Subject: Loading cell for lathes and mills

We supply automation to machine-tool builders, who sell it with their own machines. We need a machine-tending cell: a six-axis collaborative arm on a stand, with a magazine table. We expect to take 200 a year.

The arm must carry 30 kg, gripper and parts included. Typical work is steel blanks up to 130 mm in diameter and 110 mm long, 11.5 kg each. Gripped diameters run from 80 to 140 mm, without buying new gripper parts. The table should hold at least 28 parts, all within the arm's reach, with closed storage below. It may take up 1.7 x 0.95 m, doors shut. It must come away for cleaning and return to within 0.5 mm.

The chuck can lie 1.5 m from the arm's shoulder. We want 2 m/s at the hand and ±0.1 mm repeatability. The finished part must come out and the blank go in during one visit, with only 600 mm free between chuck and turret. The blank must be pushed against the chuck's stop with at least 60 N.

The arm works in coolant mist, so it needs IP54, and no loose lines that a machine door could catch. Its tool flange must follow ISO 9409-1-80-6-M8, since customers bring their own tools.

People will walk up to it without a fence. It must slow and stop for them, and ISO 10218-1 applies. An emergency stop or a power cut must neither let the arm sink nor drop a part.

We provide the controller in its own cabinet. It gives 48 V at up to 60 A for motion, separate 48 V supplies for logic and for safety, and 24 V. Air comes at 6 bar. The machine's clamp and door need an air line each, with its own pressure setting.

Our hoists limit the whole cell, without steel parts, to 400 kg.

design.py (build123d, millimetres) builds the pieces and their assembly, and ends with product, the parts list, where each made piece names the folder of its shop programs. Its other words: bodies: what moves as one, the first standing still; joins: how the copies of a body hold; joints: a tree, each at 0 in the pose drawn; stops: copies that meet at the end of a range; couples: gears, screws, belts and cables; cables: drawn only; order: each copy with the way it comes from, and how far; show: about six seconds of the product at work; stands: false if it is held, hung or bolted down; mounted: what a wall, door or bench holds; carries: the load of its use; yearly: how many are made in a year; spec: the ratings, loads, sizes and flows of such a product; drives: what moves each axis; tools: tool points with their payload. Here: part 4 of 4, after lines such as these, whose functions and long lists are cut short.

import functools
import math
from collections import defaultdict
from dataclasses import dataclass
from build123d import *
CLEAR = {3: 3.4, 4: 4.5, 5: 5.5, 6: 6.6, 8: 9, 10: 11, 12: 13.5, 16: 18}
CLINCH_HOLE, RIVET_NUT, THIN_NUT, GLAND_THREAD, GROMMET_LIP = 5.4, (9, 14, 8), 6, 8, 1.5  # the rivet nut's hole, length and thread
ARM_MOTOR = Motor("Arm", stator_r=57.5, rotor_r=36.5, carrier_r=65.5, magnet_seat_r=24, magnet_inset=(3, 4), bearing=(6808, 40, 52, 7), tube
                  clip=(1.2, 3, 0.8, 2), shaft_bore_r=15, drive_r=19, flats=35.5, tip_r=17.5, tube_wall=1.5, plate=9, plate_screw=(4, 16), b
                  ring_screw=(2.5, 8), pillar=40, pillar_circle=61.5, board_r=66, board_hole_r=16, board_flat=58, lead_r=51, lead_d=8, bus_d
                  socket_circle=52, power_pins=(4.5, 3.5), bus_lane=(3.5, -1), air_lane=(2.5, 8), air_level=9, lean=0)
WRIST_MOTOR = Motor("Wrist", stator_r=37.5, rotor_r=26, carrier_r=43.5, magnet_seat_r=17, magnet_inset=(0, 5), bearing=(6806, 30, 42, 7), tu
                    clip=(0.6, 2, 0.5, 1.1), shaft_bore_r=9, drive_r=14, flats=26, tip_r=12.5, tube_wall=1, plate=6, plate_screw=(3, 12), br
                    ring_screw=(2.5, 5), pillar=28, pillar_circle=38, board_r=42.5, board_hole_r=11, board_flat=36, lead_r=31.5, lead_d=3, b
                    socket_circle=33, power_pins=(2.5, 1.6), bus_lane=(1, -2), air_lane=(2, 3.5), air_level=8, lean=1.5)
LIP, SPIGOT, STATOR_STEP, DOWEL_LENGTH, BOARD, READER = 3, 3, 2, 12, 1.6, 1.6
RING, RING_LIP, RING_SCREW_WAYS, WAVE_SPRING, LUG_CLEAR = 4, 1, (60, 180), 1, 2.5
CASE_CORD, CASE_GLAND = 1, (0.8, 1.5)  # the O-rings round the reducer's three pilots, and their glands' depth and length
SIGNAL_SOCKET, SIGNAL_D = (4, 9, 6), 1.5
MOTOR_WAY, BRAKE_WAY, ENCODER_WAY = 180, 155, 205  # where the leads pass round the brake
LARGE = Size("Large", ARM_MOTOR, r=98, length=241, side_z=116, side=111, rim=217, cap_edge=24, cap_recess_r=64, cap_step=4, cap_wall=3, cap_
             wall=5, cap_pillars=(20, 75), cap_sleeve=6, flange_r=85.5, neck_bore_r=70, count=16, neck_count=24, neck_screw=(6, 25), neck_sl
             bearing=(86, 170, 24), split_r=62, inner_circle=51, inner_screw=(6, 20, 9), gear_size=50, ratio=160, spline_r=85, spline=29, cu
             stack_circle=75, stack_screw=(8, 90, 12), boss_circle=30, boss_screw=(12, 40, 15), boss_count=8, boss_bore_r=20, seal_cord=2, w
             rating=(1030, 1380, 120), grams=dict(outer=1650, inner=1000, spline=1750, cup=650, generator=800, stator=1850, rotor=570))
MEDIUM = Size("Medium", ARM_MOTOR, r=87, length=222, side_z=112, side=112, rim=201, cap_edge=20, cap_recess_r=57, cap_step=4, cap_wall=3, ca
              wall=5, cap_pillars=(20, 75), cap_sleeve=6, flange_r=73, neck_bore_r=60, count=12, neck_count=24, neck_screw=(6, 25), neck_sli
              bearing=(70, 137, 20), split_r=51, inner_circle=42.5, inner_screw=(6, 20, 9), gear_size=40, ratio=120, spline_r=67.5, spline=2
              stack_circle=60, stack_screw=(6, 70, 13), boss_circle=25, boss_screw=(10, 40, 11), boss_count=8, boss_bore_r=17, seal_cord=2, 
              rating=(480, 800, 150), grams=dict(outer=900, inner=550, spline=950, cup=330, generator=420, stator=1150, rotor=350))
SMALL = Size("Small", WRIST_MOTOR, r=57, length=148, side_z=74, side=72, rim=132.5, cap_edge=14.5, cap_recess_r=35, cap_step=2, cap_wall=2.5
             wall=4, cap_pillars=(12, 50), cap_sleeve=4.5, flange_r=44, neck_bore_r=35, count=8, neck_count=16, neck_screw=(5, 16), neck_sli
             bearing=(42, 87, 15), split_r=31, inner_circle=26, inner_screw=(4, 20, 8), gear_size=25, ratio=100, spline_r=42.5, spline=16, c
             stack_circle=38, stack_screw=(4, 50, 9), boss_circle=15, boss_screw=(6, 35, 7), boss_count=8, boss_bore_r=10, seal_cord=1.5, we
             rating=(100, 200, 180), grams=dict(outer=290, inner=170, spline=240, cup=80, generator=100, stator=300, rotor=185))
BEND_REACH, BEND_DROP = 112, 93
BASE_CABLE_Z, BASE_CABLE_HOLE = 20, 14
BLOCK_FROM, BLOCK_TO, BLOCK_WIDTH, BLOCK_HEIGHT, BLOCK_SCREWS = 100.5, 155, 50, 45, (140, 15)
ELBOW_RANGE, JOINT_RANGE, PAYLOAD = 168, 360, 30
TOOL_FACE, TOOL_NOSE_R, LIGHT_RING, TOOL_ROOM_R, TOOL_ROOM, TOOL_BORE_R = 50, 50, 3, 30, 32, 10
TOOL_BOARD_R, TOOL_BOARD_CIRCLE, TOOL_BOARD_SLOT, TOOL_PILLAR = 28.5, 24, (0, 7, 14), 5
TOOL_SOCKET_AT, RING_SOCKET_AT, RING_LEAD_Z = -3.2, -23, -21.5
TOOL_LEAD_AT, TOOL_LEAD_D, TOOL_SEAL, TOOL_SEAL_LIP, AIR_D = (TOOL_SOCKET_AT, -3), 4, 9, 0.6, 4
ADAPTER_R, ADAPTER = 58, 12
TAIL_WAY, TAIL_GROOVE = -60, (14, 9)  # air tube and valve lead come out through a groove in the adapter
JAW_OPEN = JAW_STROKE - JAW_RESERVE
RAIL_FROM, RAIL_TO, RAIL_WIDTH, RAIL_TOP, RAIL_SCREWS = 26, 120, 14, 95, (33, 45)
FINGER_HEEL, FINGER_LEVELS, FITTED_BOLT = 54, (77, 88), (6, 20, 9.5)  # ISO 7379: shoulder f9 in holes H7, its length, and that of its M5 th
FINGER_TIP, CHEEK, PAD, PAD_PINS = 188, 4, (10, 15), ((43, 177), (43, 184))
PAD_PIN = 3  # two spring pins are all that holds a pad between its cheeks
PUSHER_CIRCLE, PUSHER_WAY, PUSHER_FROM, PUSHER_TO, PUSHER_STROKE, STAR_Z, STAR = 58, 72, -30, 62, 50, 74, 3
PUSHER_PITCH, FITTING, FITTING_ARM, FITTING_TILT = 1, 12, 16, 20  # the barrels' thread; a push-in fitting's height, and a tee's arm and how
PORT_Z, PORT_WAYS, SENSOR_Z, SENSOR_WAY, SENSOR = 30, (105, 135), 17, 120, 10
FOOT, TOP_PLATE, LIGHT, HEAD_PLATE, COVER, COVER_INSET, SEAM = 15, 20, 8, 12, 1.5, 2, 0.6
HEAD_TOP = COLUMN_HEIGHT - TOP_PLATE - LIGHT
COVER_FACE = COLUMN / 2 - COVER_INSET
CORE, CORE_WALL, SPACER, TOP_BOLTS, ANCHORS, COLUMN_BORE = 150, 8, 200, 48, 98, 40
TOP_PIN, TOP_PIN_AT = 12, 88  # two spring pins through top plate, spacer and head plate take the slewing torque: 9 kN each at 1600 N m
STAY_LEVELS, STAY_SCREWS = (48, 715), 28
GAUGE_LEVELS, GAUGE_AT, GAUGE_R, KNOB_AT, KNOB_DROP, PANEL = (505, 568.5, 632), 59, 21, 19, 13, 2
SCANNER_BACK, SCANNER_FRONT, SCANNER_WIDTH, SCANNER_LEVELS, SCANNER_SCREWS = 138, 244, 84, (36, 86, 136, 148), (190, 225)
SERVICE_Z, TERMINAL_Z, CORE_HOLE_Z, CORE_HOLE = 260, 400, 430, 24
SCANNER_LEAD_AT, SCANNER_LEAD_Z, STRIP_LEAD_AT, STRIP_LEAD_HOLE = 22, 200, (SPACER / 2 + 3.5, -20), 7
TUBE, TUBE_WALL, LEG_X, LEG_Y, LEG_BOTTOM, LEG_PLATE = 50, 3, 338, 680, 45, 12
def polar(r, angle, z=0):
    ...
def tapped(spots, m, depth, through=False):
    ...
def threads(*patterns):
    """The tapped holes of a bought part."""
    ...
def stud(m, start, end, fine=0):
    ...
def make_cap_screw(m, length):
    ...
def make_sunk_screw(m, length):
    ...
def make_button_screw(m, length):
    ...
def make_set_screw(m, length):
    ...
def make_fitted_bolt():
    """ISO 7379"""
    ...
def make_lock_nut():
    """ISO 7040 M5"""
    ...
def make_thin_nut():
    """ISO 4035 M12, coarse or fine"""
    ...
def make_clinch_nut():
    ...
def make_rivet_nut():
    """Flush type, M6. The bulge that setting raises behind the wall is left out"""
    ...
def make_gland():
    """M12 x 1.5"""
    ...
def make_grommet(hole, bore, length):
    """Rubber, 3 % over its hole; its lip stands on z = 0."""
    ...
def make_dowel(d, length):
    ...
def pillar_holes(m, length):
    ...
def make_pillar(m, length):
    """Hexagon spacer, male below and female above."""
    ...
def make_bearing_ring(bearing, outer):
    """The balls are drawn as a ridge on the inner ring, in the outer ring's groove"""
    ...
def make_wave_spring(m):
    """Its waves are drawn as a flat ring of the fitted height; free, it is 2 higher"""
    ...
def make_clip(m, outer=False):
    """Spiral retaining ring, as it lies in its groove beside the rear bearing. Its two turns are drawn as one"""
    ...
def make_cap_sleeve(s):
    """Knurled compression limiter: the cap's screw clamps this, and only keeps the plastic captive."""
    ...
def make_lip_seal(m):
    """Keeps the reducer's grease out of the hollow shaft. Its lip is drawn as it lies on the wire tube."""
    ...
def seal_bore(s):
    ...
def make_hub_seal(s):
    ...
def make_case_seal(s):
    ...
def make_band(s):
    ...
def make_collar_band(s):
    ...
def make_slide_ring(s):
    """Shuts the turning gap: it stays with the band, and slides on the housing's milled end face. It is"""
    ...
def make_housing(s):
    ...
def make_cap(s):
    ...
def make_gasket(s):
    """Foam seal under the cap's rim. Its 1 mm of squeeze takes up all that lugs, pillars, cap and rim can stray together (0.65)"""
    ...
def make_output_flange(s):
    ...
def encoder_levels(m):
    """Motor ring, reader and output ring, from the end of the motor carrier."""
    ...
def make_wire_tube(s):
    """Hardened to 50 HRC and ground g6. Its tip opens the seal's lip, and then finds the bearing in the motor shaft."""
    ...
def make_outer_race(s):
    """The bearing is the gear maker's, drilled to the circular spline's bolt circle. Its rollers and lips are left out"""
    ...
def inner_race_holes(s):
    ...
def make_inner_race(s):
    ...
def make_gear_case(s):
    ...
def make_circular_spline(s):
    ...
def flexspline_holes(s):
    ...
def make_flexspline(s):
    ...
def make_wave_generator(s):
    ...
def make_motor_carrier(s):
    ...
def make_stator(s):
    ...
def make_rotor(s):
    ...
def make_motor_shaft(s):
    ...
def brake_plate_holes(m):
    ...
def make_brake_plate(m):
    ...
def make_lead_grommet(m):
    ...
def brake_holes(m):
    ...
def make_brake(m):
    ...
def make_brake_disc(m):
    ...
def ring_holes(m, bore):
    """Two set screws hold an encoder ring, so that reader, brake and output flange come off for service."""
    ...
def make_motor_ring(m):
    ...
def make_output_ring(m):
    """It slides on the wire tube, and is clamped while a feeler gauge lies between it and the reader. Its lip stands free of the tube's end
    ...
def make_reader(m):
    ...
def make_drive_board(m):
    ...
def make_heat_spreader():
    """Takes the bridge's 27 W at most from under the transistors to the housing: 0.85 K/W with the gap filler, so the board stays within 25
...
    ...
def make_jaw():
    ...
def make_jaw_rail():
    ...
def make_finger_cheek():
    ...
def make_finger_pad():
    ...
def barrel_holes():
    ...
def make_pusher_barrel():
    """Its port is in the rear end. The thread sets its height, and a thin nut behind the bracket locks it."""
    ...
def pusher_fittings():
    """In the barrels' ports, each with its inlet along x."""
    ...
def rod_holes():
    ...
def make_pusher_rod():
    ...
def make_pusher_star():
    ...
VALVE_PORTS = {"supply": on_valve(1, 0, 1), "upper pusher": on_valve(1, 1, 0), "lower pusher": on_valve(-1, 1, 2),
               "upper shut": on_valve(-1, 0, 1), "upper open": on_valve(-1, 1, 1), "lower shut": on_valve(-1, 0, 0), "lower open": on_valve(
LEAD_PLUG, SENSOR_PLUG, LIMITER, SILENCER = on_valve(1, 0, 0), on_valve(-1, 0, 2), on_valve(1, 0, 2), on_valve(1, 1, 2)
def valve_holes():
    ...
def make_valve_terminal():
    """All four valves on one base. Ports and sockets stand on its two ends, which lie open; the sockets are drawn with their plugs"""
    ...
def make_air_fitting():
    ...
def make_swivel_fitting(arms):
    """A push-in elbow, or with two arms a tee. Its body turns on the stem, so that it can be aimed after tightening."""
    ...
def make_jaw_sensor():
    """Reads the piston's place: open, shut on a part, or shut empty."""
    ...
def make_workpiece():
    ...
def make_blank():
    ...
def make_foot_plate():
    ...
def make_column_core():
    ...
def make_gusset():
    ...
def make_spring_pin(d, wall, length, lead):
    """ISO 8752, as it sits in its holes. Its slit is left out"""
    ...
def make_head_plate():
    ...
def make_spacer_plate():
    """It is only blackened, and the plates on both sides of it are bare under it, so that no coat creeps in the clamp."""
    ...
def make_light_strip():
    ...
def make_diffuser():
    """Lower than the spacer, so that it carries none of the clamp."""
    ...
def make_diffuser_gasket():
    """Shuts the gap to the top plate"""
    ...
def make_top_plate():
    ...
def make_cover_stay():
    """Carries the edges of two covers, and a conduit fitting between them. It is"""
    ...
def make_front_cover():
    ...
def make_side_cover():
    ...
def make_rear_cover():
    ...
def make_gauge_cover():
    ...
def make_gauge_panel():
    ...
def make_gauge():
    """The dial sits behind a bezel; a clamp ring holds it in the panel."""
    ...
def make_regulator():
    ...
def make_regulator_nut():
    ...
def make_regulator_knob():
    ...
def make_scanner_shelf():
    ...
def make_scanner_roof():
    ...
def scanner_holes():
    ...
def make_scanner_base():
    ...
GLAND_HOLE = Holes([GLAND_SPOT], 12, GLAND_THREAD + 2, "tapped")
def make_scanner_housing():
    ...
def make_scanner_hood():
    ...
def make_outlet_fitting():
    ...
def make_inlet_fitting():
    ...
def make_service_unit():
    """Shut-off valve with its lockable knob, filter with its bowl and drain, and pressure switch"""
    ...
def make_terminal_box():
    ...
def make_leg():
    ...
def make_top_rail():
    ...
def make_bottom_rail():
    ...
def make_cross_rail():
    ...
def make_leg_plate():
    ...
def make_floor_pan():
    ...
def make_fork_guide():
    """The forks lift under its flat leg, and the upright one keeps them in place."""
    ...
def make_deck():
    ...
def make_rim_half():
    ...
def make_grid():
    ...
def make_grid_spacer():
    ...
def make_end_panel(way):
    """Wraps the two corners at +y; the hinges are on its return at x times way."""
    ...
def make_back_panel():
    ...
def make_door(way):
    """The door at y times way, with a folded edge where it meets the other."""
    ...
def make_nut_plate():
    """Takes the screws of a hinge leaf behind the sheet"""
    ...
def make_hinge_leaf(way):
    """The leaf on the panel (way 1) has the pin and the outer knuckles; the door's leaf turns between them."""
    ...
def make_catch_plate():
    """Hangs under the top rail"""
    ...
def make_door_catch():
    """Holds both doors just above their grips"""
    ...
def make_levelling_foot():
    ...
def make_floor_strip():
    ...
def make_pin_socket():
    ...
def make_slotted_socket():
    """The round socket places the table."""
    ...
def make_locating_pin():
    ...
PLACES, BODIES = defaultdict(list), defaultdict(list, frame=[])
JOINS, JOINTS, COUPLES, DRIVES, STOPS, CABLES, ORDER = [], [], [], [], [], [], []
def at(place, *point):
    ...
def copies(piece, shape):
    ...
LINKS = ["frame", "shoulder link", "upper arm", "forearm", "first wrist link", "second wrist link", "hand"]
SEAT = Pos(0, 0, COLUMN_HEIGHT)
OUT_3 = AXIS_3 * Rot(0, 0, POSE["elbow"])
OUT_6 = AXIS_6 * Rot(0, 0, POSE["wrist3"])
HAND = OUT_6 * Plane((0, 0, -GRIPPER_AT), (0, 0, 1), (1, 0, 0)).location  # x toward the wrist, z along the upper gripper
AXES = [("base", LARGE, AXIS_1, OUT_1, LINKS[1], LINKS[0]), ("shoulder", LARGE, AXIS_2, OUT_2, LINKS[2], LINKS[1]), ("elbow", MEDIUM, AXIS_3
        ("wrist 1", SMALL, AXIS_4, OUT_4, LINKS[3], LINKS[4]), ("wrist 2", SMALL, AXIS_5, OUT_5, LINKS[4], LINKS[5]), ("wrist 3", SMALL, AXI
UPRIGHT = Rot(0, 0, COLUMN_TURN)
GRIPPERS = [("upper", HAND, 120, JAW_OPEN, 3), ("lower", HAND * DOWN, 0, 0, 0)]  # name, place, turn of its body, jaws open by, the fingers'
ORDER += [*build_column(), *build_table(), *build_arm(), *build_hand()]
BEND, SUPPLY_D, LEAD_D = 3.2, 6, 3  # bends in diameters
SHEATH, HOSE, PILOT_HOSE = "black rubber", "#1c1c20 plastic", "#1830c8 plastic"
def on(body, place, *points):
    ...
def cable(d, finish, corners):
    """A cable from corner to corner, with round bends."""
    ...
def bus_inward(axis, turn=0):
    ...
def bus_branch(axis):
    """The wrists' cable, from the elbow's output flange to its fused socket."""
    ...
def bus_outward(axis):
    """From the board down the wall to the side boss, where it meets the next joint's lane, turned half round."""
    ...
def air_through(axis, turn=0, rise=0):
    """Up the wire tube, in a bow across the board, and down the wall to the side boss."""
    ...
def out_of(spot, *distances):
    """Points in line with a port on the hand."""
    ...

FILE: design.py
def tail(lane, port):
    """From the tool seal along the adapter's groove, and in an open loop to the valve terminal."""
    level = TAIL_GROOVE[1] / 2 - TOOL_FACE - ADAPTER
    turning = Vector(*lane, level)
    return on(LINKS[6], OUT_6, turning, turning + polar(ADAPTER_R + 17, TAIL_WAY, 2)) + out_of(port, FITTING + 22, FITTING)


def wire_joint(axis):
    _, s, place, _, link, _ = axis
    m, brake_z = s.motor, s.carrier_end + s.motor.plate + s.motor.brake / 2
    radial = lambda way, *points: on(link, place, *[polar(r, way, z) for r, z in points])
    cable(m.lead_d, "orange rubber", radial(MOTOR_WAY, (m.lead_r, s.web_end + STATOR_STEP + s.stator), (m.lead_r, s.board_z - m.motor_socket[2] + 1)))
    cable(SIGNAL_D, "red rubber", radial(BRAKE_WAY, (m.brake_r, brake_z), (m.socket_circle, brake_z), (m.socket_circle, s.board_z - SIGNAL_SOCKET[2])))
    cable(SIGNAL_D, "grey rubber", radial(ENCODER_WAY, (m.brake_r - 3, s.carrier_end + encoder_levels(m)[1] + READER), (m.socket_circle - SIGNAL_SOCKET[0] / 2, s.board_z - 2)))


def wire_arm():
    j1, j2, j3, j4, j5, j6 = AXES
    hand, board_top = LINKS[6], TOOL_PILLAR - TOOL_ROOM + BOARD
    for axis in AXES:
        wire_joint(axis)
    cable(ARM_MOTOR.bus_d, SHEATH, on("frame", SEAT, (BLOCK_FROM + 2, 0, BASE_CABLE_Z + 1), (0, 0, BASE_CABLE_Z + 1)) + bus_inward(j1))
    cable(ARM_MOTOR.bus_d, SHEATH, bus_outward(j1) + bus_inward(j2, 180))
    cable(ARM_MOTOR.bus_d, SHEATH, bus_outward(j2) + bus_outward(j3)[::-1])
    cable(WRIST_MOTOR.bus_d, SHEATH, bus_branch(j3)[::-1] + on(LINKS[3], OUT_3, (*ARM_MOTOR.bus_lane, -BEND_DROP)) + bus_outward(j4)[::-1])
    for inner, outer in ((j4, j5), (j5, j6)):
        cable(WRIST_MOTOR.bus_d, SHEATH, bus_inward(inner, 180)[::-1] + bus_outward(outer)[::-1])
    cable(TOOL_LEAD_D, SHEATH, bus_inward(j6)[::-1] + on(hand, OUT_6, (TOOL_SOCKET_AT, WRIST_MOTOR.bus_lane[1], board_top + WRIST_MOTOR.motor_socket[2])))
    cable(SIGNAL_D, "grey rubber", on(hand, OUT_6, (RING_SOCKET_AT - SIGNAL_SOCKET[0] / 2, 0, RING_LEAD_Z), (-TOOL_NOSE_R, 0, RING_LEAD_Z)))

    z = GAUGE_LEVELS[0] - KNOB_DROP  # the grippers' air, from the lowest regulator
    column = on("frame", UPRIGHT, (-100, KNOB_AT - 13, z), (-100, -8, z), (-100, -3, CORE_HOLE_Z), (-CORE / 4, 0, CORE_HOLE_Z)) + on("frame", Location(), (*ARM_MOTOR.air_lane, CORE_HOLE_Z))
    arm = air_through(j1) + air_through(j2, 180, 12) + air_through(j3, 0, 12)[::-1] + on(LINKS[3], OUT_3, (*ARM_MOTOR.air_lane, -BEND_DROP - 10))
    wrist = air_through(j4, 180, -8)[::-1] + air_through(j5, 180)[::-1] + air_through(j6)[::-1]
    cable(AIR_D, HOSE, column + arm + wrist + tail(WRIST_MOTOR.air_lane, VALVE_PORTS["supply"]))
    cable(TOOL_LEAD_D, "grey rubber", on(hand, OUT_6, (*TOOL_LEAD_AT, board_top - BOARD - SIGNAL_SOCKET[2])) + tail(TOOL_LEAD_AT, LEAD_PLUG))


def pipe_grippers():
    hand, fittings = LINKS[6], pusher_fittings()
    for name, place, turn, *_ in GRIPPERS:
        own = HAND.inverse() * place * Rot(0, 0, turn)
        opens, shuts = sorted((own * spot for spot in port_spots()), key=lambda spot: spot.position.X)
        sensor, level = own * SENSOR_SPOT, shuts.position.Z
        cable(AIR_D, HOSE, out_of(VALVE_PORTS[f"{name} shut"], FITTING, FITTING + 33) + out_of(shuts, FITTING + 20, FITTING))
        cable(AIR_D, HOSE, out_of(VALVE_PORTS[f"{name} open"], FITTING, FITTING + 39) + on(hand, HAND, (-27, -83, level)) + out_of(opens, FITTING + 18, FITTING))
        side = math.copysign(1, level)
        cable(SIGNAL_D, "grey rubber", out_of(SENSOR_PLUG * Pos(side, 0, 0), FITTING, FITTING + 5) + on(hand, HAND, (47, -57 - side, 24), (32, -71, 10 + 8 * side), (-10, -71, side * SENSOR_Z)) + out_of(sensor, SENSOR + 14, SENSOR))

        arm = lambda k, *reaches: on(hand, place * fittings[k], *[(reach, 0, FITTING) for reach in reaches])  # the three cylinders of a pusher hang on one line
        feed = out_of(VALVE_PORTS[f"{name} pusher"], FITTING, FITTING + 13.5)
        cable(AIR_D, PILOT_HOSE, feed + arm(0, *[49] * (name == "upper"), FITTING_ARM))
        for k in (0, 1):
            bow = [polar(r, PUSHER_WAY + 120 * k + step, PUSHER_FROM - FITTING) for r, step in ((66, 54), (73, 76))]
            cable(AIR_D, PILOT_HOSE, arm(k, -FITTING_ARM, -FITTING_ARM - 10) + on(hand, place, *bow) + arm(k + 1, FITTING_ARM + 14, FITTING_ARM))


def wire_column():
    run = lambda d, finish, *points: cable(d, finish, on("frame", UPRIGHT, *points))
    (inlet, outlet), unit, side = STAY_LEVELS, CORE / 2 + 18, 35
    knobs = [level - KNOB_DROP for level in GAUGE_LEVELS]
    run(SUPPLY_D, "blue plastic", (COVER_FACE + 50, 2.7, inlet), (102, 2.7, inlet), (102, 2.7, 100), (102, 58, 160), (102, 58, SERVICE_Z), (102, side, SERVICE_Z))
    run(SUPPLY_D, "blue plastic", (unit, -side, SERVICE_Z), (unit, -100, SERVICE_Z), (-100, -100, SERVICE_Z), (-110, KNOB_AT, SERVICE_Z), (-110, KNOB_AT, knobs[0] - 13))
    for low, high in zip(knobs, knobs[1:]):
        run(SUPPLY_D, "blue plastic", (-110, KNOB_AT, low + 13), (-110, KNOB_AT, high - 13))
    for level in GAUGE_LEVELS:
        run(AIR_D, HOSE, (-99.5, KNOB_AT + 13, level - 4), (-99.5, GAUGE_AT - 5, level))
    for z, x in zip(knobs[1:], (2.3, -2.3)):  # to the machine's clamp and door
        run(AIR_D, HOSE, (-108, KNOB_AT - 13, z), (-108, -100, z), (x, -100, z), (x, -100, outlet), (x, -COVER_FACE - 30, outlet))
    run(5, SHEATH, (COVER_FACE + 50, -3, inlet), (90, -3, inlet), (90, -3, 90), (84, -46, 150), (84, -46, 320), (90, -10, TERMINAL_Z - 50), (90, -10, TERMINAL_Z - 25))
    beside = CORE / 2 + 9
    round_the_core = on("frame", UPRIGHT, (unit, side, TERMINAL_Z), (unit, beside, TERMINAL_Z), (40, beside, TERMINAL_Z), (40, beside, SCANNER_LEAD_Z), (SCANNER_LEAD_AT * math.sqrt(2) - beside, beside, SCANNER_LEAD_Z))
    cable(5, "yellow rubber", round_the_core + on("frame", Location(), (-SCANNER_BACK - GLAND_HOLE.depth, SCANNER_LEAD_AT, SCANNER_LEAD_Z)))
    drop = beside - SCANNER_LEAD_AT * math.sqrt(2)
    down_the_core = on("frame", UPRIGHT, (unit, -side, TERMINAL_Z), (unit, -beside, TERMINAL_Z), (drop, -beside, TERMINAL_Z), (drop, -beside, SCANNER_LEAD_Z))
    cable(5, "yellow rubber", down_the_core + on("frame", Location(), (SCANNER_BACK + GLAND_HOLE.depth, -SCANNER_LEAD_AT, SCANNER_LEAD_Z)))
    run(LEAD_D, SHEATH, (105, 25, SERVICE_Z + 20), (105, 25, TERMINAL_Z - 25))
    run(LEAD_D, SHEATH, (104, -20, TERMINAL_Z + 25), (*STRIP_LEAD_AT, 600), (*STRIP_LEAD_AT, HEAD_TOP + 4))


wire_arm()
pipe_grippers()
wire_column()

if __name__ == "__main__":
    assembly = Compound(children=[
        *copies("Foot plate", make_foot_plate()),  # Foot plate
        *copies("Column core", make_column_core()),  # Column core
        *copies("Head plate", make_head_plate()),  # Head plate
        *copies("Gusset", make_gusset()),  # Gusset
        *copies("Cover stay", make_cover_stay()),  # Cover stay
        *copies("Core grommet", make_grommet(CORE_HOLE, 16, CORE_WALL)),  # Core grommet
        *copies("Head grommet", make_grommet(STRIP_LEAD_HOLE, LEAD_D + 0.2, HEAD_PLATE)),  # Head grommet
        *copies("Service unit", make_service_unit()),  # Service unit
        *copies("Terminal box", make_terminal_box()),  # Terminal box
        *copies("Gauge cover", make_gauge_cover()),  # Gauge cover
        *copies("Gauge panel", make_gauge_panel()),  # Gauge panel
        *copies("Scanner shelf", make_scanner_shelf()),  # Scanner shelf
        *copies("Scanner roof", make_scanner_roof()),  # Scanner roof
        *copies("Pressure gauge", make_gauge()),  # Pressure gauge
        *copies("Regulator", make_regulator()),  # Regulator
        *copies("Regulator nut", make_regulator_nut()),  # Regulator nut
        *copies("Regulator knob", make_regulator_knob()),  # Regulator knob
        *copies("Scanner base", make_scanner_base()),  # Scanner base
        *copies("Scanner housing", make_scanner_housing()),  # Scanner housing
        *copies("Scanner hood", make_scanner_hood()),  # Scanner hood
        *copies("Scanner gland", make_gland()),  # Scanner gland
        *copies("Rear cover", make_rear_cover()),  # Rear cover
        *copies("Front cover", make_front_cover()),  # Front cover
        *copies("Side cover", make_side_cover()),  # Side cover
        *copies("Outlet fitting", make_outlet_fitting()),  # Outlet fitting
        *copies("Inlet fitting", make_inlet_fitting()),  # Inlet fitting
        *copies("Spacer plate", make_spacer_plate()),  # Spacer plate
        *copies("Light strip", make_light_strip()),  # Light strip
        *copies("Diffuser", make_diffuser()),  # Diffuser
        *copies("Diffuser gasket", make_diffuser_gasket()),  # Diffuser gasket
        *copies("Spring pin", make_spring_pin(TOP_PIN, 2.5, HEAD_PLATE + LIGHT + TOP_PLATE, 0.8)),  # Spring pin
        *copies("Top plate", make_top_plate()),  # Top plate
        *copies("Leg", make_leg()),  # Leg
        *copies("Leg plate", make_leg_plate()),  # Leg plate
        *copies("Top rail", make_top_rail()),  # Top rail
        *copies("Cross rail", make_cross_rail()),  # Cross rail
        *copies("Bottom rail", make_bottom_rail()),  # Bottom rail
        *copies("Floor pan", make_floor_pan()),  # Floor pan
        *copies("Fork guide", make_fork_guide()),  # Fork guide
        *copies("Catch plate", make_catch_plate()),  # Catch plate
        *copies("Clinch nut", make_clinch_nut()),  # Clinch nut
        *copies("Rivet nut", make_rivet_nut()),  # Rivet nut
        *copies("Levelling foot", make_levelling_foot()),  # Levelling foot
        *copies("Thin nut", make_thin_nut()),  # Thin nut
        *copies("Locating pin", make_locating_pin()),  # Locating pin
        *copies("Door catch", make_door_catch()),  # Door catch
        *copies("Far panel", make_end_panel(1)),  # Far panel
        *copies("Nut plate", make_nut_plate()),  # Nut plate
        *copies("Near panel", make_end_panel(-1)),  # Near panel
        *copies("Back panel", make_back_panel()),  # Back panel
        *copies("Deck", make_deck()),  # Deck
        *copies("Rim half", make_rim_half()),  # Rim half
        *copies("Grid spacer", make_grid_spacer()),  # Grid spacer
        *copies("Grid", make_grid()),  # Grid
        *copies("Far door", make_door(1)),  # Far door
        *copies("Hinge panel leaf", make_hinge_leaf(1)),  # Hinge panel leaf
        *copies("Hinge door leaf", make_hinge_leaf(-1)),  # Hinge door leaf
        *copies("Near door", make_door(-1)),  # Near door
        *copies("Floor strip", make_floor_strip()),  # Floor strip
        *copies("Pin socket", make_pin_socket()),  # Pin socket
        *copies("Slotted socket", make_slotted_socket()),  # Slotted socket
        *copies("Workpiece", make_workpiece()),  # Workpiece
        *copies("Blank", make_blank()),  # Blank
        *copies("Base", make_base()),  # Base
        *copies("Base grommet", make_base_grommet()),  # Base grommet
        *copies("Connector block", make_connector_block()),  # Connector block
        *copies("Large motor carrier", make_motor_carrier(LARGE)),  # Large motor carrier
        *copies("Large stator", make_stator(LARGE)),  # Large stator
        *copies("Large motor shaft", make_motor_shaft(LARGE)),  # Large motor shaft
        *copies("Large rotor", make_rotor(LARGE)),  # Large rotor
        *copies("Bearing 6808 outer ring", make_bearing_ring(ARM_MOTOR.bearing, outer=True)),  # Bearing 6808 outer ring
        *copies("Bearing 6808 inner ring", make_bearing_ring(ARM_MOTOR.bearing, outer=False)),  # Bearing 6808 inner ring
        *copies("Bearing 6705 outer ring", make_bearing_ring(ARM_MOTOR.tube_bearing, outer=True)),  # Bearing 6705 outer ring
        *copies("Bearing 6705 inner ring", make_bearing_ring(ARM_MOTOR.tube_bearing, outer=False)),  # Bearing 6705 inner ring
        *copies("Arm wave spring", make_wave_spring(ARM_MOTOR)),  # Arm wave spring
        *copies("Arm lip seal", make_lip_seal(ARM_MOTOR)),  # Arm lip seal
        *copies("Arm shaft ring", make_clip(ARM_MOTOR)),  # Arm shaft ring
        *copies("Arm bore ring", make_clip(ARM_MOTOR, True)),  # Arm bore ring
        *copies("Arm brake plate", make_brake_plate(ARM_MOTOR)),  # Arm brake plate
        *copies("Arm brake", make_brake(ARM_MOTOR)),  # Arm brake
        *copies("Arm brake disc", make_brake_disc(ARM_MOTOR)),  # Arm brake disc
        *copies("Arm motor encoder ring", make_motor_ring(ARM_MOTOR)),  # Arm motor encoder ring
        *copies("Large circular spline", make_circular_spline(LARGE)),  # Large circular spline
        *copies("Large flexspline", make_flexspline(LARGE)),  # Large flexspline
        *copies("Large wave generator", make_wave_generator(LARGE)),  # Large wave generator
        *copies("Large gear case", make_gear_case(LARGE)),  # Large gear case
        *copies("Large bearing outer race", make_outer_race(LARGE)),  # Large bearing outer race
        *copies("Large bearing inner race", make_inner_race(LARGE)),  # Large bearing inner race
        *copies("Large output flange", make_output_flange(LARGE)),  # Large output flange
        *copies("Large wire tube", make_wire_tube(LARGE)),  # Large wire tube
        *copies("Large hub seal", make_hub_seal(LARGE)),  # Large hub seal
        *copies("Large case seal", make_case_seal(LARGE)),  # Large case seal
        *copies("Arm encoder reader", make_reader(ARM_MOTOR)),  # Arm encoder reader
        *copies("Arm output encoder ring", make_output_ring(ARM_MOTOR)),  # Arm output encoder ring
        *copies("Arm drive board", make_drive_board(ARM_MOTOR)),  # Arm drive board
        *copies("Arm bus socket", make_socket(*ARM_MOTOR.bus_socket)),  # Arm bus socket
        *copies("Arm motor socket", make_socket(*ARM_MOTOR.motor_socket)),  # Arm motor socket
        *copies("Signal socket", make_socket(*SIGNAL_SOCKET)),  # Signal socket
        *copies("Heat spreader", make_heat_spreader()),  # Heat spreader
        *copies("Gap filler", make_gap_filler()),  # Gap filler
        *copies("Large housing", make_housing(LARGE)),  # Large housing
        *copies("Large cap gasket", make_gasket(LARGE)),  # Large cap gasket
        *copies("Arm cap sleeve", make_cap_sleeve(LARGE)),  # Arm cap sleeve
        *copies("Large slide ring", make_slide_ring(LARGE)),  # Large slide ring
        *copies("Large cap", make_cap(LARGE)),  # Large cap
        *copies("Arm lead grommet", make_lead_grommet(ARM_MOTOR)),  # Arm lead grommet
        *copies("Medium motor carrier", make_motor_carrier(MEDIUM)),  # Medium motor carrier
        *copies("Medium stator", make_stator(MEDIUM)),  # Medium stator
        *copies("Medium motor shaft", make_motor_shaft(MEDIUM)),  # Medium motor shaft
        *copies("Medium rotor", make_rotor(MEDIUM)),  # Medium rotor
        *copies("Elbow brake", make_brake(ARM_MOTOR)),  # Elbow brake
        *copies("Elbow brake disc", make_brake_disc(ARM_MOTOR)),  # Elbow brake disc
        *copies("Medium circular spline", make_circular_spline(MEDIUM)),  # Medium circular spline
        *copies("Medium flexspline", make_flexspline(MEDIUM)),  # Medium flexspline
        *copies("Medium wave generator", make_wave_generator(MEDIUM)),  # Medium wave generator
        *copies("Medium gear case", make_gear_case(MEDIUM)),  # Medium gear case
        *copies("Medium bearing outer race", make_outer_race(MEDIUM)),  # Medium bearing outer race
        *copies("Medium bearing inner race", make_inner_race(MEDIUM)),  # Medium bearing inner race
        *copies("Medium output flange", make_output_flange(MEDIUM)),  # Medium output flange
        *copies("Medium wire tube", make_wire_tube(MEDIUM)),  # Medium wire tube
        *copies("Medium hub seal", make_hub_seal(MEDIUM)),  # Medium hub seal
        *copies("Medium case seal", make_case_seal(MEDIUM)),  # Medium case seal
        *copies("Medium housing", make_housing(MEDIUM)),  # Medium housing
        *copies("Medium cap gasket", make_gasket(MEDIUM)),  # Medium cap gasket
        *copies("Medium slide ring", make_slide_ring(MEDIUM)),  # Medium slide ring
        *copies("Medium cap", make_cap(MEDIUM)),  # Medium cap
        *copies("Small motor carrier", make_motor_carrier(SMALL)),  # Small motor carrier

        *copies("Small stator", make_stator(SMALL)),  # Small stator
        *copies("Small motor shaft", make_motor_shaft(SMALL)),  # Small motor shaft
        *copies("Small rotor", make_rotor(SMALL)),  # Small rotor
        *copies("Bearing 6806 outer ring", make_bearing_ring(WRIST_MOTOR.bearing, outer=True)),  # Bearing 6806 outer ring
        *copies("Bearing 6806 inner ring", make_bearing_ring(WRIST_MOTOR.bearing, outer=False)),  # Bearing 6806 inner ring
        *copies("Bearing 6702 outer ring", make_bearing_ring(WRIST_MOTOR.tube_bearing, outer=True)),  # Bearing 6702 outer ring
        *copies("Bearing 6702 inner ring", make_bearing_ring(WRIST_MOTOR.tube_bearing, outer=False)),  # Bearing 6702 inner ring
        *copies("Wrist wave spring", make_wave_spring(WRIST_MOTOR)),  # Wrist wave spring
        *copies("Wrist lip seal", make_lip_seal(WRIST_MOTOR)),  # Wrist lip seal
        *copies("Wrist shaft ring", make_clip(WRIST_MOTOR)),  # Wrist shaft ring
        *copies("Wrist brake plate", make_brake_plate(WRIST_MOTOR)),  # Wrist brake plate
        *copies("Wrist brake", make_brake(WRIST_MOTOR)),  # Wrist brake
        *copies("Wrist brake disc", make_brake_disc(WRIST_MOTOR)),  # Wrist brake disc
        *copies("Wrist motor encoder ring", make_motor_ring(WRIST_MOTOR)),  # Wrist motor encoder ring
        *copies("Small circular spline", make_circular_spline(SMALL)),  # Small circular spline
        *copies("Small flexspline", make_flexspline(SMALL)),  # Small flexspline
        *copies("Small wave generator", make_wave_generator(SMALL)),  # Small wave generator
        *copies("Small gear case", make_gear_case(SMALL)),  # Small gear case
        *copies("Small bearing outer race", make_outer_race(SMALL)),  # Small bearing outer race
        *copies("Small bearing inner race", make_inner_race(SMALL)),  # Small bearing inner race
        *copies("Small output flange", make_output_flange(SMALL)),  # Small output flange
        *copies("Small wire tube", make_wire_tube(SMALL)),  # Small wire tube
        *copies("Small hub seal", make_hub_seal(SMALL)),  # Small hub seal
        *copies("Small case seal", make_case_seal(SMALL)),  # Small case seal
        *copies("Wrist encoder reader", make_reader(WRIST_MOTOR)),  # Wrist encoder reader
        *copies("Wrist output encoder ring", make_output_ring(WRIST_MOTOR)),  # Wrist output encoder ring
        *copies("Wrist drive board", make_drive_board(WRIST_MOTOR)),  # Wrist drive board
        *copies("Wrist bus socket", make_socket(*WRIST_MOTOR.bus_socket)),  # Wrist bus socket
        *copies("Wrist motor socket", make_socket(*WRIST_MOTOR.motor_socket)),  # Wrist motor socket
        *copies("Small housing", make_housing(SMALL)),  # Small housing
        *copies("Small cap gasket", make_gasket(SMALL)),  # Small cap gasket
        *copies("Wrist cap sleeve", make_cap_sleeve(SMALL)),  # Wrist cap sleeve
        *copies("Small slide ring", make_slide_ring(SMALL)),  # Small slide ring
        *copies("Small cap", make_cap(SMALL)),  # Small cap
        *copies("Wrist lead grommet", make_lead_grommet(WRIST_MOTOR)),  # Wrist lead grommet
        *copies("Large seam band", make_band(LARGE)),  # Large seam band
        *copies("Large tube flange", make_tube_flange(LARGE, *UPPER_TUBE)),  # Large tube flange
        *copies("Medium tube flange", make_tube_flange(MEDIUM, *UPPER_TUBE)),  # Medium tube flange
        *copies("Upper arm tube", make_upper_tube()),  # Upper arm tube
        *copies("Large collar band", make_collar_band(LARGE)),  # Large collar band
        *copies("Medium collar band", make_collar_band(MEDIUM)),  # Medium collar band
        *copies("Elbow bend", make_elbow_bend()),  # Elbow bend
        *copies("Forearm tube", make_forearm_tube()),  # Forearm tube
        *copies("Small tube flange", make_tube_flange(SMALL, *FORE_TUBE)),  # Small tube flange
        *copies("Medium seam band", make_band(MEDIUM)),  # Medium seam band
        *copies("Small collar band", make_collar_band(SMALL)),  # Small collar band
        *copies("Small seam band", make_band(SMALL)),  # Small seam band
        *copies("Tool flange", make_tool_flange()),  # Tool flange
        *copies("Tool board", make_tool_board()),  # Tool board
        *copies("Light ring", make_light_ring()),  # Light ring
        *copies("Tool socket", make_socket(*WRIST_MOTOR.motor_socket)),  # Tool socket
        *copies("Tool seal", make_tool_seal()),  # Tool seal
        *copies("Hose collar", make_hose_collar()),  # Hose collar
        *copies("Conduit saddle", make_conduit_saddle()),  # Conduit saddle
        *copies("Conduit stub", make_conduit_stub()),  # Conduit stub
        *copies("Adapter", make_adapter()),  # Adapter
        *copies("Gripper bracket", make_gripper_bracket()),  # Gripper bracket
        *copies("Valve terminal", make_valve_terminal()),  # Valve terminal
        *copies("Pusher barrel", make_pusher_barrel()),  # Pusher barrel
        *copies("Pusher rod", make_pusher_rod()),  # Pusher rod
        *copies("Pusher nut", make_thin_nut()),  # Pusher nut
        *copies("Gripper body", make_gripper()),  # Gripper body
        *copies("Gripper jaw", make_jaw()),  # Gripper jaw
        *copies("Jaw rail", make_jaw_rail()),  # Jaw rail
        *copies("Finger cheek", make_finger_cheek()),  # Finger cheek
        *copies("Finger pad", make_finger_pad()),  # Finger pad
        *copies("Pad spring pin", make_spring_pin(PAD_PIN, 0.6, RAIL_WIDTH + 2 * CHEEK, 0.2)),  # Pad spring pin
        *copies("Fitted bolt", make_fitted_bolt()),  # Fitted bolt
        *copies("Lock nut", make_lock_nut()),  # Lock nut
        *copies("Air fitting", make_air_fitting()),  # Air fitting
        *copies("Air tee", make_swivel_fitting(2)),  # Air tee
        *copies("Air elbow", make_swivel_fitting(1)),  # Air elbow
        *copies("Jaw sensor", make_jaw_sensor()),  # Jaw sensor
        *copies("Pusher star", make_pusher_star()),  # Pusher star
        *copies("Button screw M4x6", make_button_screw(4, 6)),  # Button screw M4x6
        *copies("Button screw M4x8", make_button_screw(4, 8)),  # Button screw M4x8
        *copies("Button screw M6x16", make_button_screw(6, 16)),  # Button screw M6x16
        *copies("Cap screw M3x5", make_cap_screw(3, 5)),  # Cap screw M3x5
        *copies("Cap screw M3x6", make_cap_screw(3, 6)),  # Cap screw M3x6
        *copies("Cap screw M3x8", make_cap_screw(3, 8)),  # Cap screw M3x8
        *copies("Cap screw M3x12", make_cap_screw(3, 12)),  # Cap screw M3x12
        *copies("Cap screw M3x20", make_cap_screw(3, 20)),  # Cap screw M3x20
        *copies("Cap screw M3x30", make_cap_screw(3, 30)),  # Cap screw M3x30
        *copies("Cap screw M4x10", make_cap_screw(4, 10)),  # Cap screw M4x10
        *copies("Cap screw M4x12", make_cap_screw(4, 12)),  # Cap screw M4x12
        *copies("Cap screw M4x16", make_cap_screw(4, 16)),  # Cap screw M4x16
        *copies("Cap screw M4x20", make_cap_screw(4, 20)),  # Cap screw M4x20
        *copies("Cap screw M4x30", make_cap_screw(4, 30)),  # Cap screw M4x30
        *copies("Cap screw M4x50", make_cap_screw(4, 50)),  # Cap screw M4x50
        *copies("Cap screw M5x12", make_cap_screw(5, 12)),  # Cap screw M5x12
        *copies("Cap screw M5x20", make_cap_screw(5, 20)),  # Cap screw M5x20
        *copies("Cap screw M5x30", make_cap_screw(5, 30)),  # Cap screw M5x30
        *copies("Cap screw M5x50", make_cap_screw(5, 50)),  # Cap screw M5x50
        *copies("Cap screw M5x65", make_cap_screw(5, 65)),  # Cap screw M5x65
        *copies("Cap screw M6x20", make_cap_screw(6, 20)),  # Cap screw M6x20
        *copies("Cap screw M6x35", make_cap_screw(6, 35)),  # Cap screw M6x35
        *copies("Cap screw M6x70", make_cap_screw(6, 70)),  # Cap screw M6x70
        *copies("Cap screw M8x16", make_cap_screw(8, 16)),  # Cap screw M8x16
        *copies("Cap screw M8x30", make_cap_screw(8, 30)),  # Cap screw M8x30
        *copies("Cap screw M8x90", make_cap_screw(8, 90)),  # Cap screw M8x90
        *copies("Cap screw M10x30", make_cap_screw(10, 30)),  # Cap screw M10x30
        *copies("Cap screw M10x40", make_cap_screw(10, 40)),  # Cap screw M10x40
        *copies("Cap screw M12x35", make_cap_screw(12, 35)),  # Cap screw M12x35
        *copies("Cap screw M12x40", make_cap_screw(12, 40)),  # Cap screw M12x40
        *copies("Cover screw M4x6", make_button_screw(4, 6)),  # Cover screw M4x6
        *copies("Dowel 4x12", make_dowel(4, 12)),  # Dowel 4x12
        *copies("Dowel 6x12", make_dowel(6, 12)),  # Dowel 6x12
        *copies("Dowel 8x12", make_dowel(8, 12)),  # Dowel 8x12
        *copies("Pillar M3x5", make_pillar(3, 5)),  # Pillar M3x5
        *copies("Pillar M3x6", make_pillar(3, 6)),  # Pillar M3x6
        *copies("Pillar M3x12", make_pillar(3, 12)),  # Pillar M3x12
        *copies("Pillar M3x28", make_pillar(3, 28)),  # Pillar M3x28
        *copies("Pillar M3x40", make_pillar(3, 40)),  # Pillar M3x40
        *copies("Pillar M3x50", make_pillar(3, 50)),  # Pillar M3x50
        *copies("Pillar M4x20", make_pillar(4, 20)),  # Pillar M4x20
        *copies("Pillar M4x75", make_pillar(4, 75)),  # Pillar M4x75
        *copies("Set screw M2.5x5", make_set_screw(2.5, 5)),  # Set screw M2.5x5
        *copies("Set screw M2.5x8", make_set_screw(2.5, 8)),  # Set screw M2.5x8
        *copies("Set screw M6x10", make_set_screw(6, 10)),  # Set screw M6x10
        *copies("Sunk screw M3x10", make_sunk_screw(3, 10)),  # Sunk screw M3x10
        *copies("Sunk screw M4x12", make_sunk_screw(4, 12)),  # Sunk screw M4x12
        *copies("Sunk screw M4x14", make_sunk_screw(4, 14)),  # Sunk screw M4x14
        *copies("Sunk screw M5x16", make_sunk_screw(5, 16)),  # Sunk screw M5x16
        *copies("Sunk screw M5x35", make_sunk_screw(5, 35)),  # Sunk screw M5x35
        *copies("Sunk screw M6x25", make_sunk_screw(6, 25)),  # Sunk screw M6x25
        *copies("Sunk screw M12x40", make_sunk_screw(12, 40)),  # Sunk screw M12x40
        *copies("Tube pin 6x8", make_dowel(6, 8)),  # Tube pin 6x8
        *copies("Tube pin 6x10", make_dowel(6, 10)),  # Tube pin 6x10
    ])


# ================================================================ the product
WHITE, BLACK, DARK, STEEL, BARE = "#eceef4 paint", "#26272b paint", "#303136 anodised aluminium", "steel", "aluminium"
CAST, BAR, SHEET, MILD = "aluminium A356", "aluminium 6061-T6", "steel DC01", "mild steel S235"


def made(name, material, finish, folder=None, **more):
    return {name: {"folder": folder or name.lower().replace(" ", "_"), "material": material, "finish": finish, **more}}


def bought(name, sold_as, finish, grams, material=STEEL, **more):
    return {name: {"bought": sold_as, "finish": finish, "material": material, "grams": grams, **more}}


def grommet_piece(name, hole):
    return bought(name, f"rubber grommet for a hole of {hole:g}", "black rubber", round(hole * hole / 150, 1), "rubber NBR")


def joint_pieces(s, brake_grams):
    m, n, g = s.motor, s.name, s.grams
    motor = f"frameless servo motor {2 * m.stator_r:g} x {s.stator}, 48 V {s.watts} W, 3400 rpm idle, with thermistor"
    brake = f"spring-applied brake {2 * m.brake_r:g} mm, {s.brake[1]:g} N m, 48 V 10 W"
    reducer, bearing = f"strain wave reducer size {s.gear_size}, ratio {s.ratio}", "sealed crossed roller bearing {} x {} x {}".format(*s.bearing)
    return (made(f"{n} housing", CAST, WHITE) | made(f"{n} cap", "PC-ABS", "#26272b plastic") | made(f"{n} cap gasket", "foam", "black rubber")
            | made(f"{n} seam band", "rubber NBR", "#b0b0b8 rubber", f"{n.lower()}_band") | made(f"{n} collar band", "rubber NBR", "#eceef4 rubber") | made(f"{n} slide ring", "acetal (POM)", "#b0b0b8 plastic")
            | bought(f"{m.name} cap sleeve", f"knurled compression limiter {s.cap_sleeve:g} x {CLEAR[s.cap_screw[0]]:g} x {s.cap_wall:g}", "brass", round(s.cap_sleeve / 20, 1), "brass")
            | made(f"{n} output flange", "aluminium 7075-T6", BARE) | made(f"{n} wire tube", "alloy steel 42CrMo4", STEEL) | made(f"{n} gear case", BAR, BARE) | made(f"{n} motor carrier", BAR, BARE)
            | made(f"{n} motor shaft", "alloy steel 42CrMo4", STEEL) | made(f"{n} tube flange", BAR, WHITE)
            | bought(f"{n} stator", motor, "copper", g["stator"]) | bought(f"{n} rotor", motor, "blackened steel", g["rotor"])
            | bought(f"{n} circular spline", reducer, STEEL, g["spline"]) | bought(f"{n} wave generator", reducer, STEEL, g["generator"])
            | bought(f"{n} flexspline", reducer, STEEL, g["cup"], threads=threads(*flexspline_holes(s)))
            | bought(f"{n} bearing outer race", bearing, STEEL, g["outer"]) | bought(f"{n} bearing inner race", bearing, STEEL, g["inner"], threads=threads(*inner_race_holes(s)))
            | bought(f"{s.brake[0]} brake", brake, "zinc steel", brake_grams, threads=threads(*brake_holes(m))) | bought(f"{s.brake[0]} brake disc", brake, "blackened steel", brake_grams // 12)
            | {f"{n} hub seal": {"bought": f"ORING {seal_bore(s)}x{s.seal_cord:g}"}, f"{n} case seal": {"bought": f"ORING {2 * s.spigot_r}x{CASE_CORD}"}})


def bearing_pieces(number, bore, outside, width):
    sold_as = f"sealed ball bearing {number}, {bore} x {outside} x {width}"
    grams = (outside ** 2 - bore ** 2) * width / 480
    return bought(f"Bearing {number} outer ring", sold_as, STEEL, round(1.3 * grams, 1)) | bought(f"Bearing {number} inner ring", sold_as, STEEL, round(0.8 * grams, 1))


def clip_piece(name, m, seat, d):
    return bought(name, f"spiral retaining ring for a {seat} of {d}, {m.clip[0]:g} thick", "blackened steel", round(d * m.clip[0] * m.clip[1] / 40, 1), "spring steel", flexible=True)


def motor_pieces(m, ring_grams, bus_amps, motor_amps):
    n, (_, bore, outside, _) = m.name, m.tube_bearing
    ring = lambda name, r: bought(f"{n} {name} encoder ring", f"magnetic encoder ring {2 * m.ring_r:g} x {2 * r:g} on a set-screw hub", "blackened steel", ring_grams, threads=threads(*ring_holes(m, r)))
    return (made(f"{n} brake plate", BAR, BARE) | made(f"{n} drive board", "FR4", "green") | grommet_piece(f"{n} lead grommet", brake_plate_holes(m)[-1].d)
            | ring("motor", m.tip_r) | ring("output", m.tube_r) | bearing_pieces(*m.bearing) | bearing_pieces(*m.tube_bearing)
            | bought(f"{n} wave spring", f"wave spring washer for a bearing of {m.bearing[2]}, free height {WAVE_SPRING + 2}, 120 N at {WAVE_SPRING}", "blackened steel", m.bearing[2] // 20, "spring steel")
            | clip_piece(f"{n} shaft ring", m, "shaft", m.bearing[1])
            | bought(f"{n} lip seal", f"radial shaft seal G {bore} x {outside} x {m.seal}", "black rubber", m.seal // 2, "rubber NBR")
            | bought(f"{n} encoder reader", f"two-sided absolute encoder reader {2 * m.brake_r:g} mm, 5 V", "green", ring_grams // 2, "FR4")
            | bought(f"{n} bus socket", f"keyed socket and plug, 2 power and 4 signal poles, 80 V {bus_amps} A", "black plastic", bus_amps // 4, "PA6")
            | bought(f"{n} motor socket", f"keyed socket and plug, 3 power and 2 signal poles, 80 V {motor_amps} A", "white plastic", motor_amps // 7, "PA6"))


def standard_pieces():
    """Screws, dowels and pillars, by the sizes in their names."""
    norms = {"Cap screw": "ISO4762", "Sunk screw": "ISO10642", "Button screw": "ISO7380", "Cover screw": "ISO7380", "Set screw": "ISO4026", "Dowel": "ISO2338", "Tube pin": "ISO2338"}
    found = {}
    for name in PLACES:
        kind, _, size = name.rpartition(" ")
        if kind in norms:
            found[name] = {"bought": f"{norms[kind]} {size}", "finish": WHITE if kind in ("Cover screw", "Tube pin") else "blackened steel" if kind == "Cap screw" else "zinc steel"}
        if kind == "Pillar":
            m, length = map(int, size[1:].split("x"))
            found |= bought(name, f"hexagon spacer {size}, male and female", "brass", round(m * m * (length + m) / 45, 1), "brass", threads=threads(*pillar_holes(m, length)) + stud(m, 0, -2 * m))
    return found


GRIPPER, PUSHER = "three-jaw centric gripper with double-acting air cylinder, 4.6 kN at 6 bar with short fingers, 100 N m a jaw, stroke 12", "threaded-body air cylinder M12 x 1, bore 8, stroke 50, spring return, axial port M5"
SCANNER, HINGE, REGULATOR = "safety laser scanner 24 V 7 W", "butt hinge 44 x 48", "panel pressure regulator 0.5 to 8 bar"
PIECES = (joint_pieces(LARGE, 720) | joint_pieces(MEDIUM, 720) | joint_pieces(SMALL, 170) | motor_pieces(ARM_MOTOR, 50, 60, 80) | motor_pieces(WRIST_MOTOR, 18, 30, 20) | standard_pieces()
          | made("Base", CAST, WHITE) | made("Elbow bend", CAST, WHITE) | made("Upper arm tube", BAR, WHITE) | made("Forearm tube", BAR, WHITE)
          | made("Heat spreader", BAR, BARE) | bought("Gap filler", "two-part insulating thermal gap filler, 3 W/mK", "#c8a0b0 rubber", 6, "silicone") | clip_piece("Arm bore ring", ARM_MOTOR, "bore", ARM_MOTOR.bearing[2])
          | made("Tool flange", BAR, BARE) | made("Tool board", "FR4", "green") | made("Hose collar", BAR, DARK) | made("Conduit saddle", BAR, DARK) | made("Adapter", BAR, BARE)
          | made("Gripper bracket", BAR, DARK) | made("Jaw rail", "aluminium 7075-T6", BARE) | made("Finger cheek", "wear steel 450 HB", "blackened steel")
          | made("Finger pad", "steel C45", "blackened steel") | made("Pusher star", "stainless steel 304", "stainless steel")
          # The parts are the user's own, not bought by the maker
          | bought("Workpiece", "turned sample part 130 x 112", "#4cc4f5 plastic", 980, "acetal (POM)", prop=True)
          | bought("Blank", "sawn blank 130 x 112", "#4cc4f5 plastic", 2090, "acetal (POM)", prop=True)
          | made("Foot plate", MILD, BLACK) | made("Column core", MILD, BLACK) | made("Gusset", MILD, BLACK) | made("Head plate", MILD, BLACK) | made("Cover stay", MILD, BLACK)
          | made("Spacer plate", MILD, "blackened steel") | made("Top plate", MILD, BLACK) | made("Diffuser", "acrylic", "#18b418 plastic") | made("Diffuser gasket", "foam", "black rubber")
          | bought("Spring pin", "slotted spring pin ISO 8752 12 x 40", "blackened steel", 22, "spring steel")
          | bought("Pad spring pin", "slotted spring pin ISO 8752 3 x 22", "zinc steel", 0.7, "spring steel")
          | made("Front cover", SHEET, WHITE) | made("Side cover", SHEET, WHITE) | made("Rear cover", SHEET, WHITE) | made("Gauge cover", SHEET, WHITE) | made("Gauge panel", SHEET, WHITE)
          | made("Scanner shelf", MILD, WHITE) | made("Scanner roof", MILD, WHITE)
          | made("Leg", MILD, BLACK) | made("Top rail", MILD, BLACK) | made("Bottom rail", MILD, BLACK) | made("Cross rail", MILD, BLACK) | made("Leg plate", MILD, BLACK)
          | made("Floor pan", MILD, BLACK) | made("Fork guide", MILD, BLACK) | made("Deck", MILD, BLACK) | made("Rim half", MILD, BLACK) | made("Grid", "aluminium 5052-H32", BARE)
          | made("Far panel", SHEET, WHITE) | made("Near panel", SHEET, WHITE) | made("Back panel", SHEET, WHITE) | made("Far door", SHEET, WHITE) | made("Near door", SHEET, WHITE)
          | made("Nut plate", MILD, WHITE) | made("Catch plate", MILD, BLACK) | made("Floor strip", MILD, BLACK) | made("Pin socket", "steel C45", "zinc steel") | made("Locating pin", "steel C45", "zinc steel")
          | made("Slotted socket", "steel C45", "zinc steel")
          | bought("Signal socket", "keyed signal socket and plug, 60 V 2 A", "white plastic", 1, "PA6")
          | bought("Tool socket", "keyed four-pole socket and plug, 60 V 5 A", "black plastic", 1, "PA6")
          | bought("Connector block", "robot cable connector block, 48 V 60 A with logic rail, safe rail, bus and earth", "#3a3b42 paint", 260, BARE)
          | bought("Light ring", "LED ring 114 x 3, 24 V 1 W", "#40b0e8 plastic", 9, "PC") | bought("Light strip", "RGB LED strip 24 V 8 W", "white plastic", 25, "PC")
          | bought("Conduit stub", "corrugated conduit NW23", "#38383c plastic", 12, "PA6")
          | bought("Gripper body", GRIPPER, "#55565c anodised aluminium", 1300, BARE, threads=threads(*gripper_holes()))
          | bought("Gripper jaw", GRIPPER, "#30c0f0 paint", 70, threads=threads(*jaw_holes()))
          | bought("Pusher barrel", PUSHER, "stainless steel", 45, threads=stud(12, PUSHER_TO - 12, PUSHER_FROM, PUSHER_PITCH) + threads(*barrel_holes()))
          | bought("Pusher rod", PUSHER, "chrome", 20, threads=threads(*rod_holes()))
          | bought("Valve terminal", "miniature valve terminal, 24 V 6 W: two bistable two-coil 5/2 valves behind a check valve and a sealed 4 bar limiter, two 3/2 valves, silencer", "#18181a plastic", 190, "PA6",
                   threads=threads(*valve_holes()))
          | bought("Jaw sensor", "magnetic position sensor M5, 24 V, 0 to 10 V out", "stainless steel", 3, threads=stud(5, 0, -5))
          | bought("Fitted bolt", "shoulder screw ISO 7379 6 x 20, M5", "zinc steel", 8, threads=stud(5, -FITTED_BOLT[1], -sum(FITTED_BOLT[1:])))
          | bought("Tool seal", "two-hole sealing insert for a bore of 20, 2 x 4 mm", "black rubber", 4, "rubber NBR")
          | bought("Air fitting", "push-in fitting M5 for 4 mm tube", "#2090f0 plastic", 4, "brass", threads=stud(5, 0, -4))
          | bought("Air tee", "swivelling push-in tee M5 for 4 mm tube", "#2090f0 plastic", 7, "brass", threads=stud(5, 0, -4))
          | bought("Air elbow", "swivelling push-in elbow M5 for 4 mm tube", "#2090f0 plastic", 5, "brass", threads=stud(5, 0, -4))
          | bought("Pressure gauge", "panel pressure gauge 40 mm, 0 to 10 bar, with clamp", "#e4e8f4 plastic", 60, "ABS")
          | bought("Regulator", REGULATOR, "black plastic", 70, "PA6", threads=stud(16, 8, 0)) | bought("Regulator knob", REGULATOR + ", knob", "#2090f0 plastic", 6, "PA6")
          | bought("Regulator nut", "panel nut M16 x 1.5", "black plastic", 3, "PA6", threads=threads(tapped([Pos(0, 0, 7)], 16, 7)))
          | bought("Scanner base", SCANNER, "#28b0f8 paint", 300, BARE, threads=threads(*scanner_holes()))
          | bought("Scanner housing", SCANNER, "#ecf020 paint", 700, BARE, threads=[thread | {"pitch": 1.5} for thread in threads(GLAND_HOLE)]) | bought("Scanner hood", SCANNER, "#202024 plastic", 150, "PC")
          | bought("Outlet fitting", "conduit fitting M16 x 1.5", "black plastic", 35, "PA6", threads=stud(16, 0, -8))
          | bought("Inlet fitting", "metal conduit fitting M16 x 1.5", "#707074 paint", 160, BARE, threads=stud(16, 0, -8))
          | bought("Service unit", "air service unit G1/4, 10 bar: lockable shut-off valve, filter, pressure switch", "grey plastic", 320, BARE)
          | bought("Terminal box", "terminal box 24 V 4 A, fused", "grey plastic", 120, "PC")
          | bought("Hinge panel leaf", HINGE, "zinc", 40, "zinc") | bought("Hinge door leaf", HINGE, "zinc", 35, "zinc") | bought("Door catch", "double magnetic catch, 2 x 40 N", "black plastic", 50, "PA6")
          | bought("Rivet nut", "blind rivet nut M6, flush head", "zinc steel", 4, threads=threads(tapped([Pos(0, 0, RIVET_NUT[2] - RIVET_NUT[1])], 6, RIVET_NUT[2])))
          | {name: {"bought": size, "finish": "zinc steel"} for name, size in (("Lock nut", "ISO7040 M5"), ("Thin nut", "ISO4035 M12"), ("Pusher nut", f"ISO4035 M12x{PUSHER_PITCH}"), ("Clinch nut", "CLINCH M4"))}
          | {"Scanner gland": {"bought": "GLAND M12", "finish": "black plastic"}} | grommet_piece("Base grommet", BASE_CABLE_HOLE) | grommet_piece("Core grommet", CORE_HOLE) | grommet_piece("Head grommet", STRIP_LEAD_HOLE)
          | bought("Grid spacer", "spacer 10 x 4.4 x 5", BARE, 1, BARE)
          | bought("Levelling foot", "levelling foot M12, 46 mm", "#34353a paint", 90, threads=stud(12, LEG_BOTTOM + 30, 26)))

jaws = lambda name, by: {f"{name} jaw {k}": by for k in (1, 2, 3)}
OVER_CELL = {"base": -29.3, "shoulder": 7, "elbow": -5.5, "wrist 1": -16.5, "wrist 2": -2, "wrist 3": 22.5}
IN_CELL = OVER_CELL | {"shoulder": 14.5, "elbow": 0, "wrist 1": -3.5}
AT_MACHINE = {"base": 110, "shoulder": -12, "elbow": 10, "wrist 1": -20, "wrist 2": 40, "wrist 3": 112.5}
product = {
    "name": "Machine-tending cell with a six-axis collaborative arm",
    "yearly": 200,
    "pieces": PIECES,
    "bodies": BODIES,
    "joins": JOINS,
    "joints": JOINTS,
    "stops": STOPS,
    "couples": COUPLES,
    "drives": DRIVES,
    # With the full payload and the arm stretched level, the shoulder stays under its lasting torque.
    "tools": [{"on": "Tool flange-1", "at": at(OUT_6, 0, 0, -TOOL_FACE), "payload_kg": PAYLOAD}],
    # Rails, all from the controller to the connector block, then from board to board by the bus cable. Its loose PTFE wires are drawn as one cable
    #   POWER, 48 V, 60 A, behind two contactors and a 60 A fuse: the bridges only. The controller plans moves within it (2.9 kW of the cell's 3.7), and within 30 A for the wrists.
    #     2 x 6 mm2 to the elbow, whose board has a 30 A fuse for the 2 x 2.5 mm2 to the wrists. It ends at wrist 3. The braking chopper is on the arm's side of the contactors.
    #   LOGIC, 48 V, fused at 2 A, 0.34 mm2: stays on in every stop. Each drive board makes 12 V, 5 V (encoder) and 3.3 V (controller, bus) of it, the tool board 24 V, 0.4 A.
    #   SAFE, 48 V, fused at 2 A, 0.34 mm2, behind two safety relays: feeds the brake coils, and holds shut the switch in each board's 12 V gate supply.
    #   24 V, 2 A: from the controller through the inlet fitting to the fused terminal box. No mains enters the cell.
    # Each motor: the three-phase bridge of its own drive board, by the orange lead, which also brings its thermistor. Wound for 0.135 N m/A, they need 45 V at most at full speed.
    #   Lasting and peak phase currents are 60 and 80 A at base and shoulder, 37 and 62 A at the elbow, 10 and 19 A at the wrists.
    #   Base and shoulder have their peak torque up to 80 degrees a second (2.4 kW), which is 2.5 m/s at full reach.
    #   Each phase current is read on a four-terminal shunt. A thermistor between the transistors folds the current back from 100 C; in base, shoulder and elbow a spreader cools them into the housing.
    # Each brake (0.2 A): that board's low-side switch with its 12 V gate driver, by the red lead. Each encoder reader: that board's SPI input, by the grey lead.
    # Six valve coils (0.04 A each), two jaw sensors and the light ring (0.04 A): the tool board, by the grey leads. Scanners, pressure switch and light strip: the controller, by the terminal box.
    # The scanners slow the arm and then stop it under power. The stop button, which is on the controller, brakes it by the motors; 0.5 s later the safety relays open SAFE and the contactors POWER.
    #   Without SAFE no gate has voltage and the brakes close, whatever the firmware or a turning motor does. The gripper valves are bistable, so no stop or restart moves a jaw. There is no fan.
    # Air, 6 bar: inlet fitting, service unit, three regulators; one feeds the valve terminal, two the outlet fitting. The terminal's sealed limiter gives the grippers 4 bar, wherever the knob stands.
    #   One polyurethane tube passes all the joints unbroken. A full turn twists it over 200 or more of its length (6 % shear), and winds cable and tube once round each other,
    #   at a radius of 5 at most; that takes up 3 of their length, which their bows give. The collar's conduit is a spare way for a user's lines.
    "cables": CABLES,
    "order": ORDER,
    "show": [{"move": OVER_CELL, "seconds": 1},
             {"move": IN_CELL, "seconds": 0.6},
             {"move": jaws("lower", JAW_OPEN), "seconds": 0.3},
             {"move": jaws("lower", 0), "seconds": 0.3},
             {"move": OVER_CELL, "seconds": 0.6},
             {"move": AT_MACHINE, "seconds": 1.8},
             {"move": jaws("upper", -JAW_OPEN) | {"upper pusher": PUSHER_STROKE}, "seconds": 0.5},
             {"move": {name: 0 for name, *_ in AXES} | jaws("upper", 0) | {"upper pusher": 0}, "seconds": 1.6}],
    "carries": [{"on": ["Deck-1"], "newtons": 3700}],  # 32 steel blanks
    "stands": False,
    "mounted": ["Foot plate-1", "Floor strip-1"],  # their floor anchors belong to the building
    "spec": {"grams": 352000,
             "volts": 48, "mates": [["Tool flange-1", "PCD 80"]],
             "ip": 54},  # of the arm alone; column and table are open
}
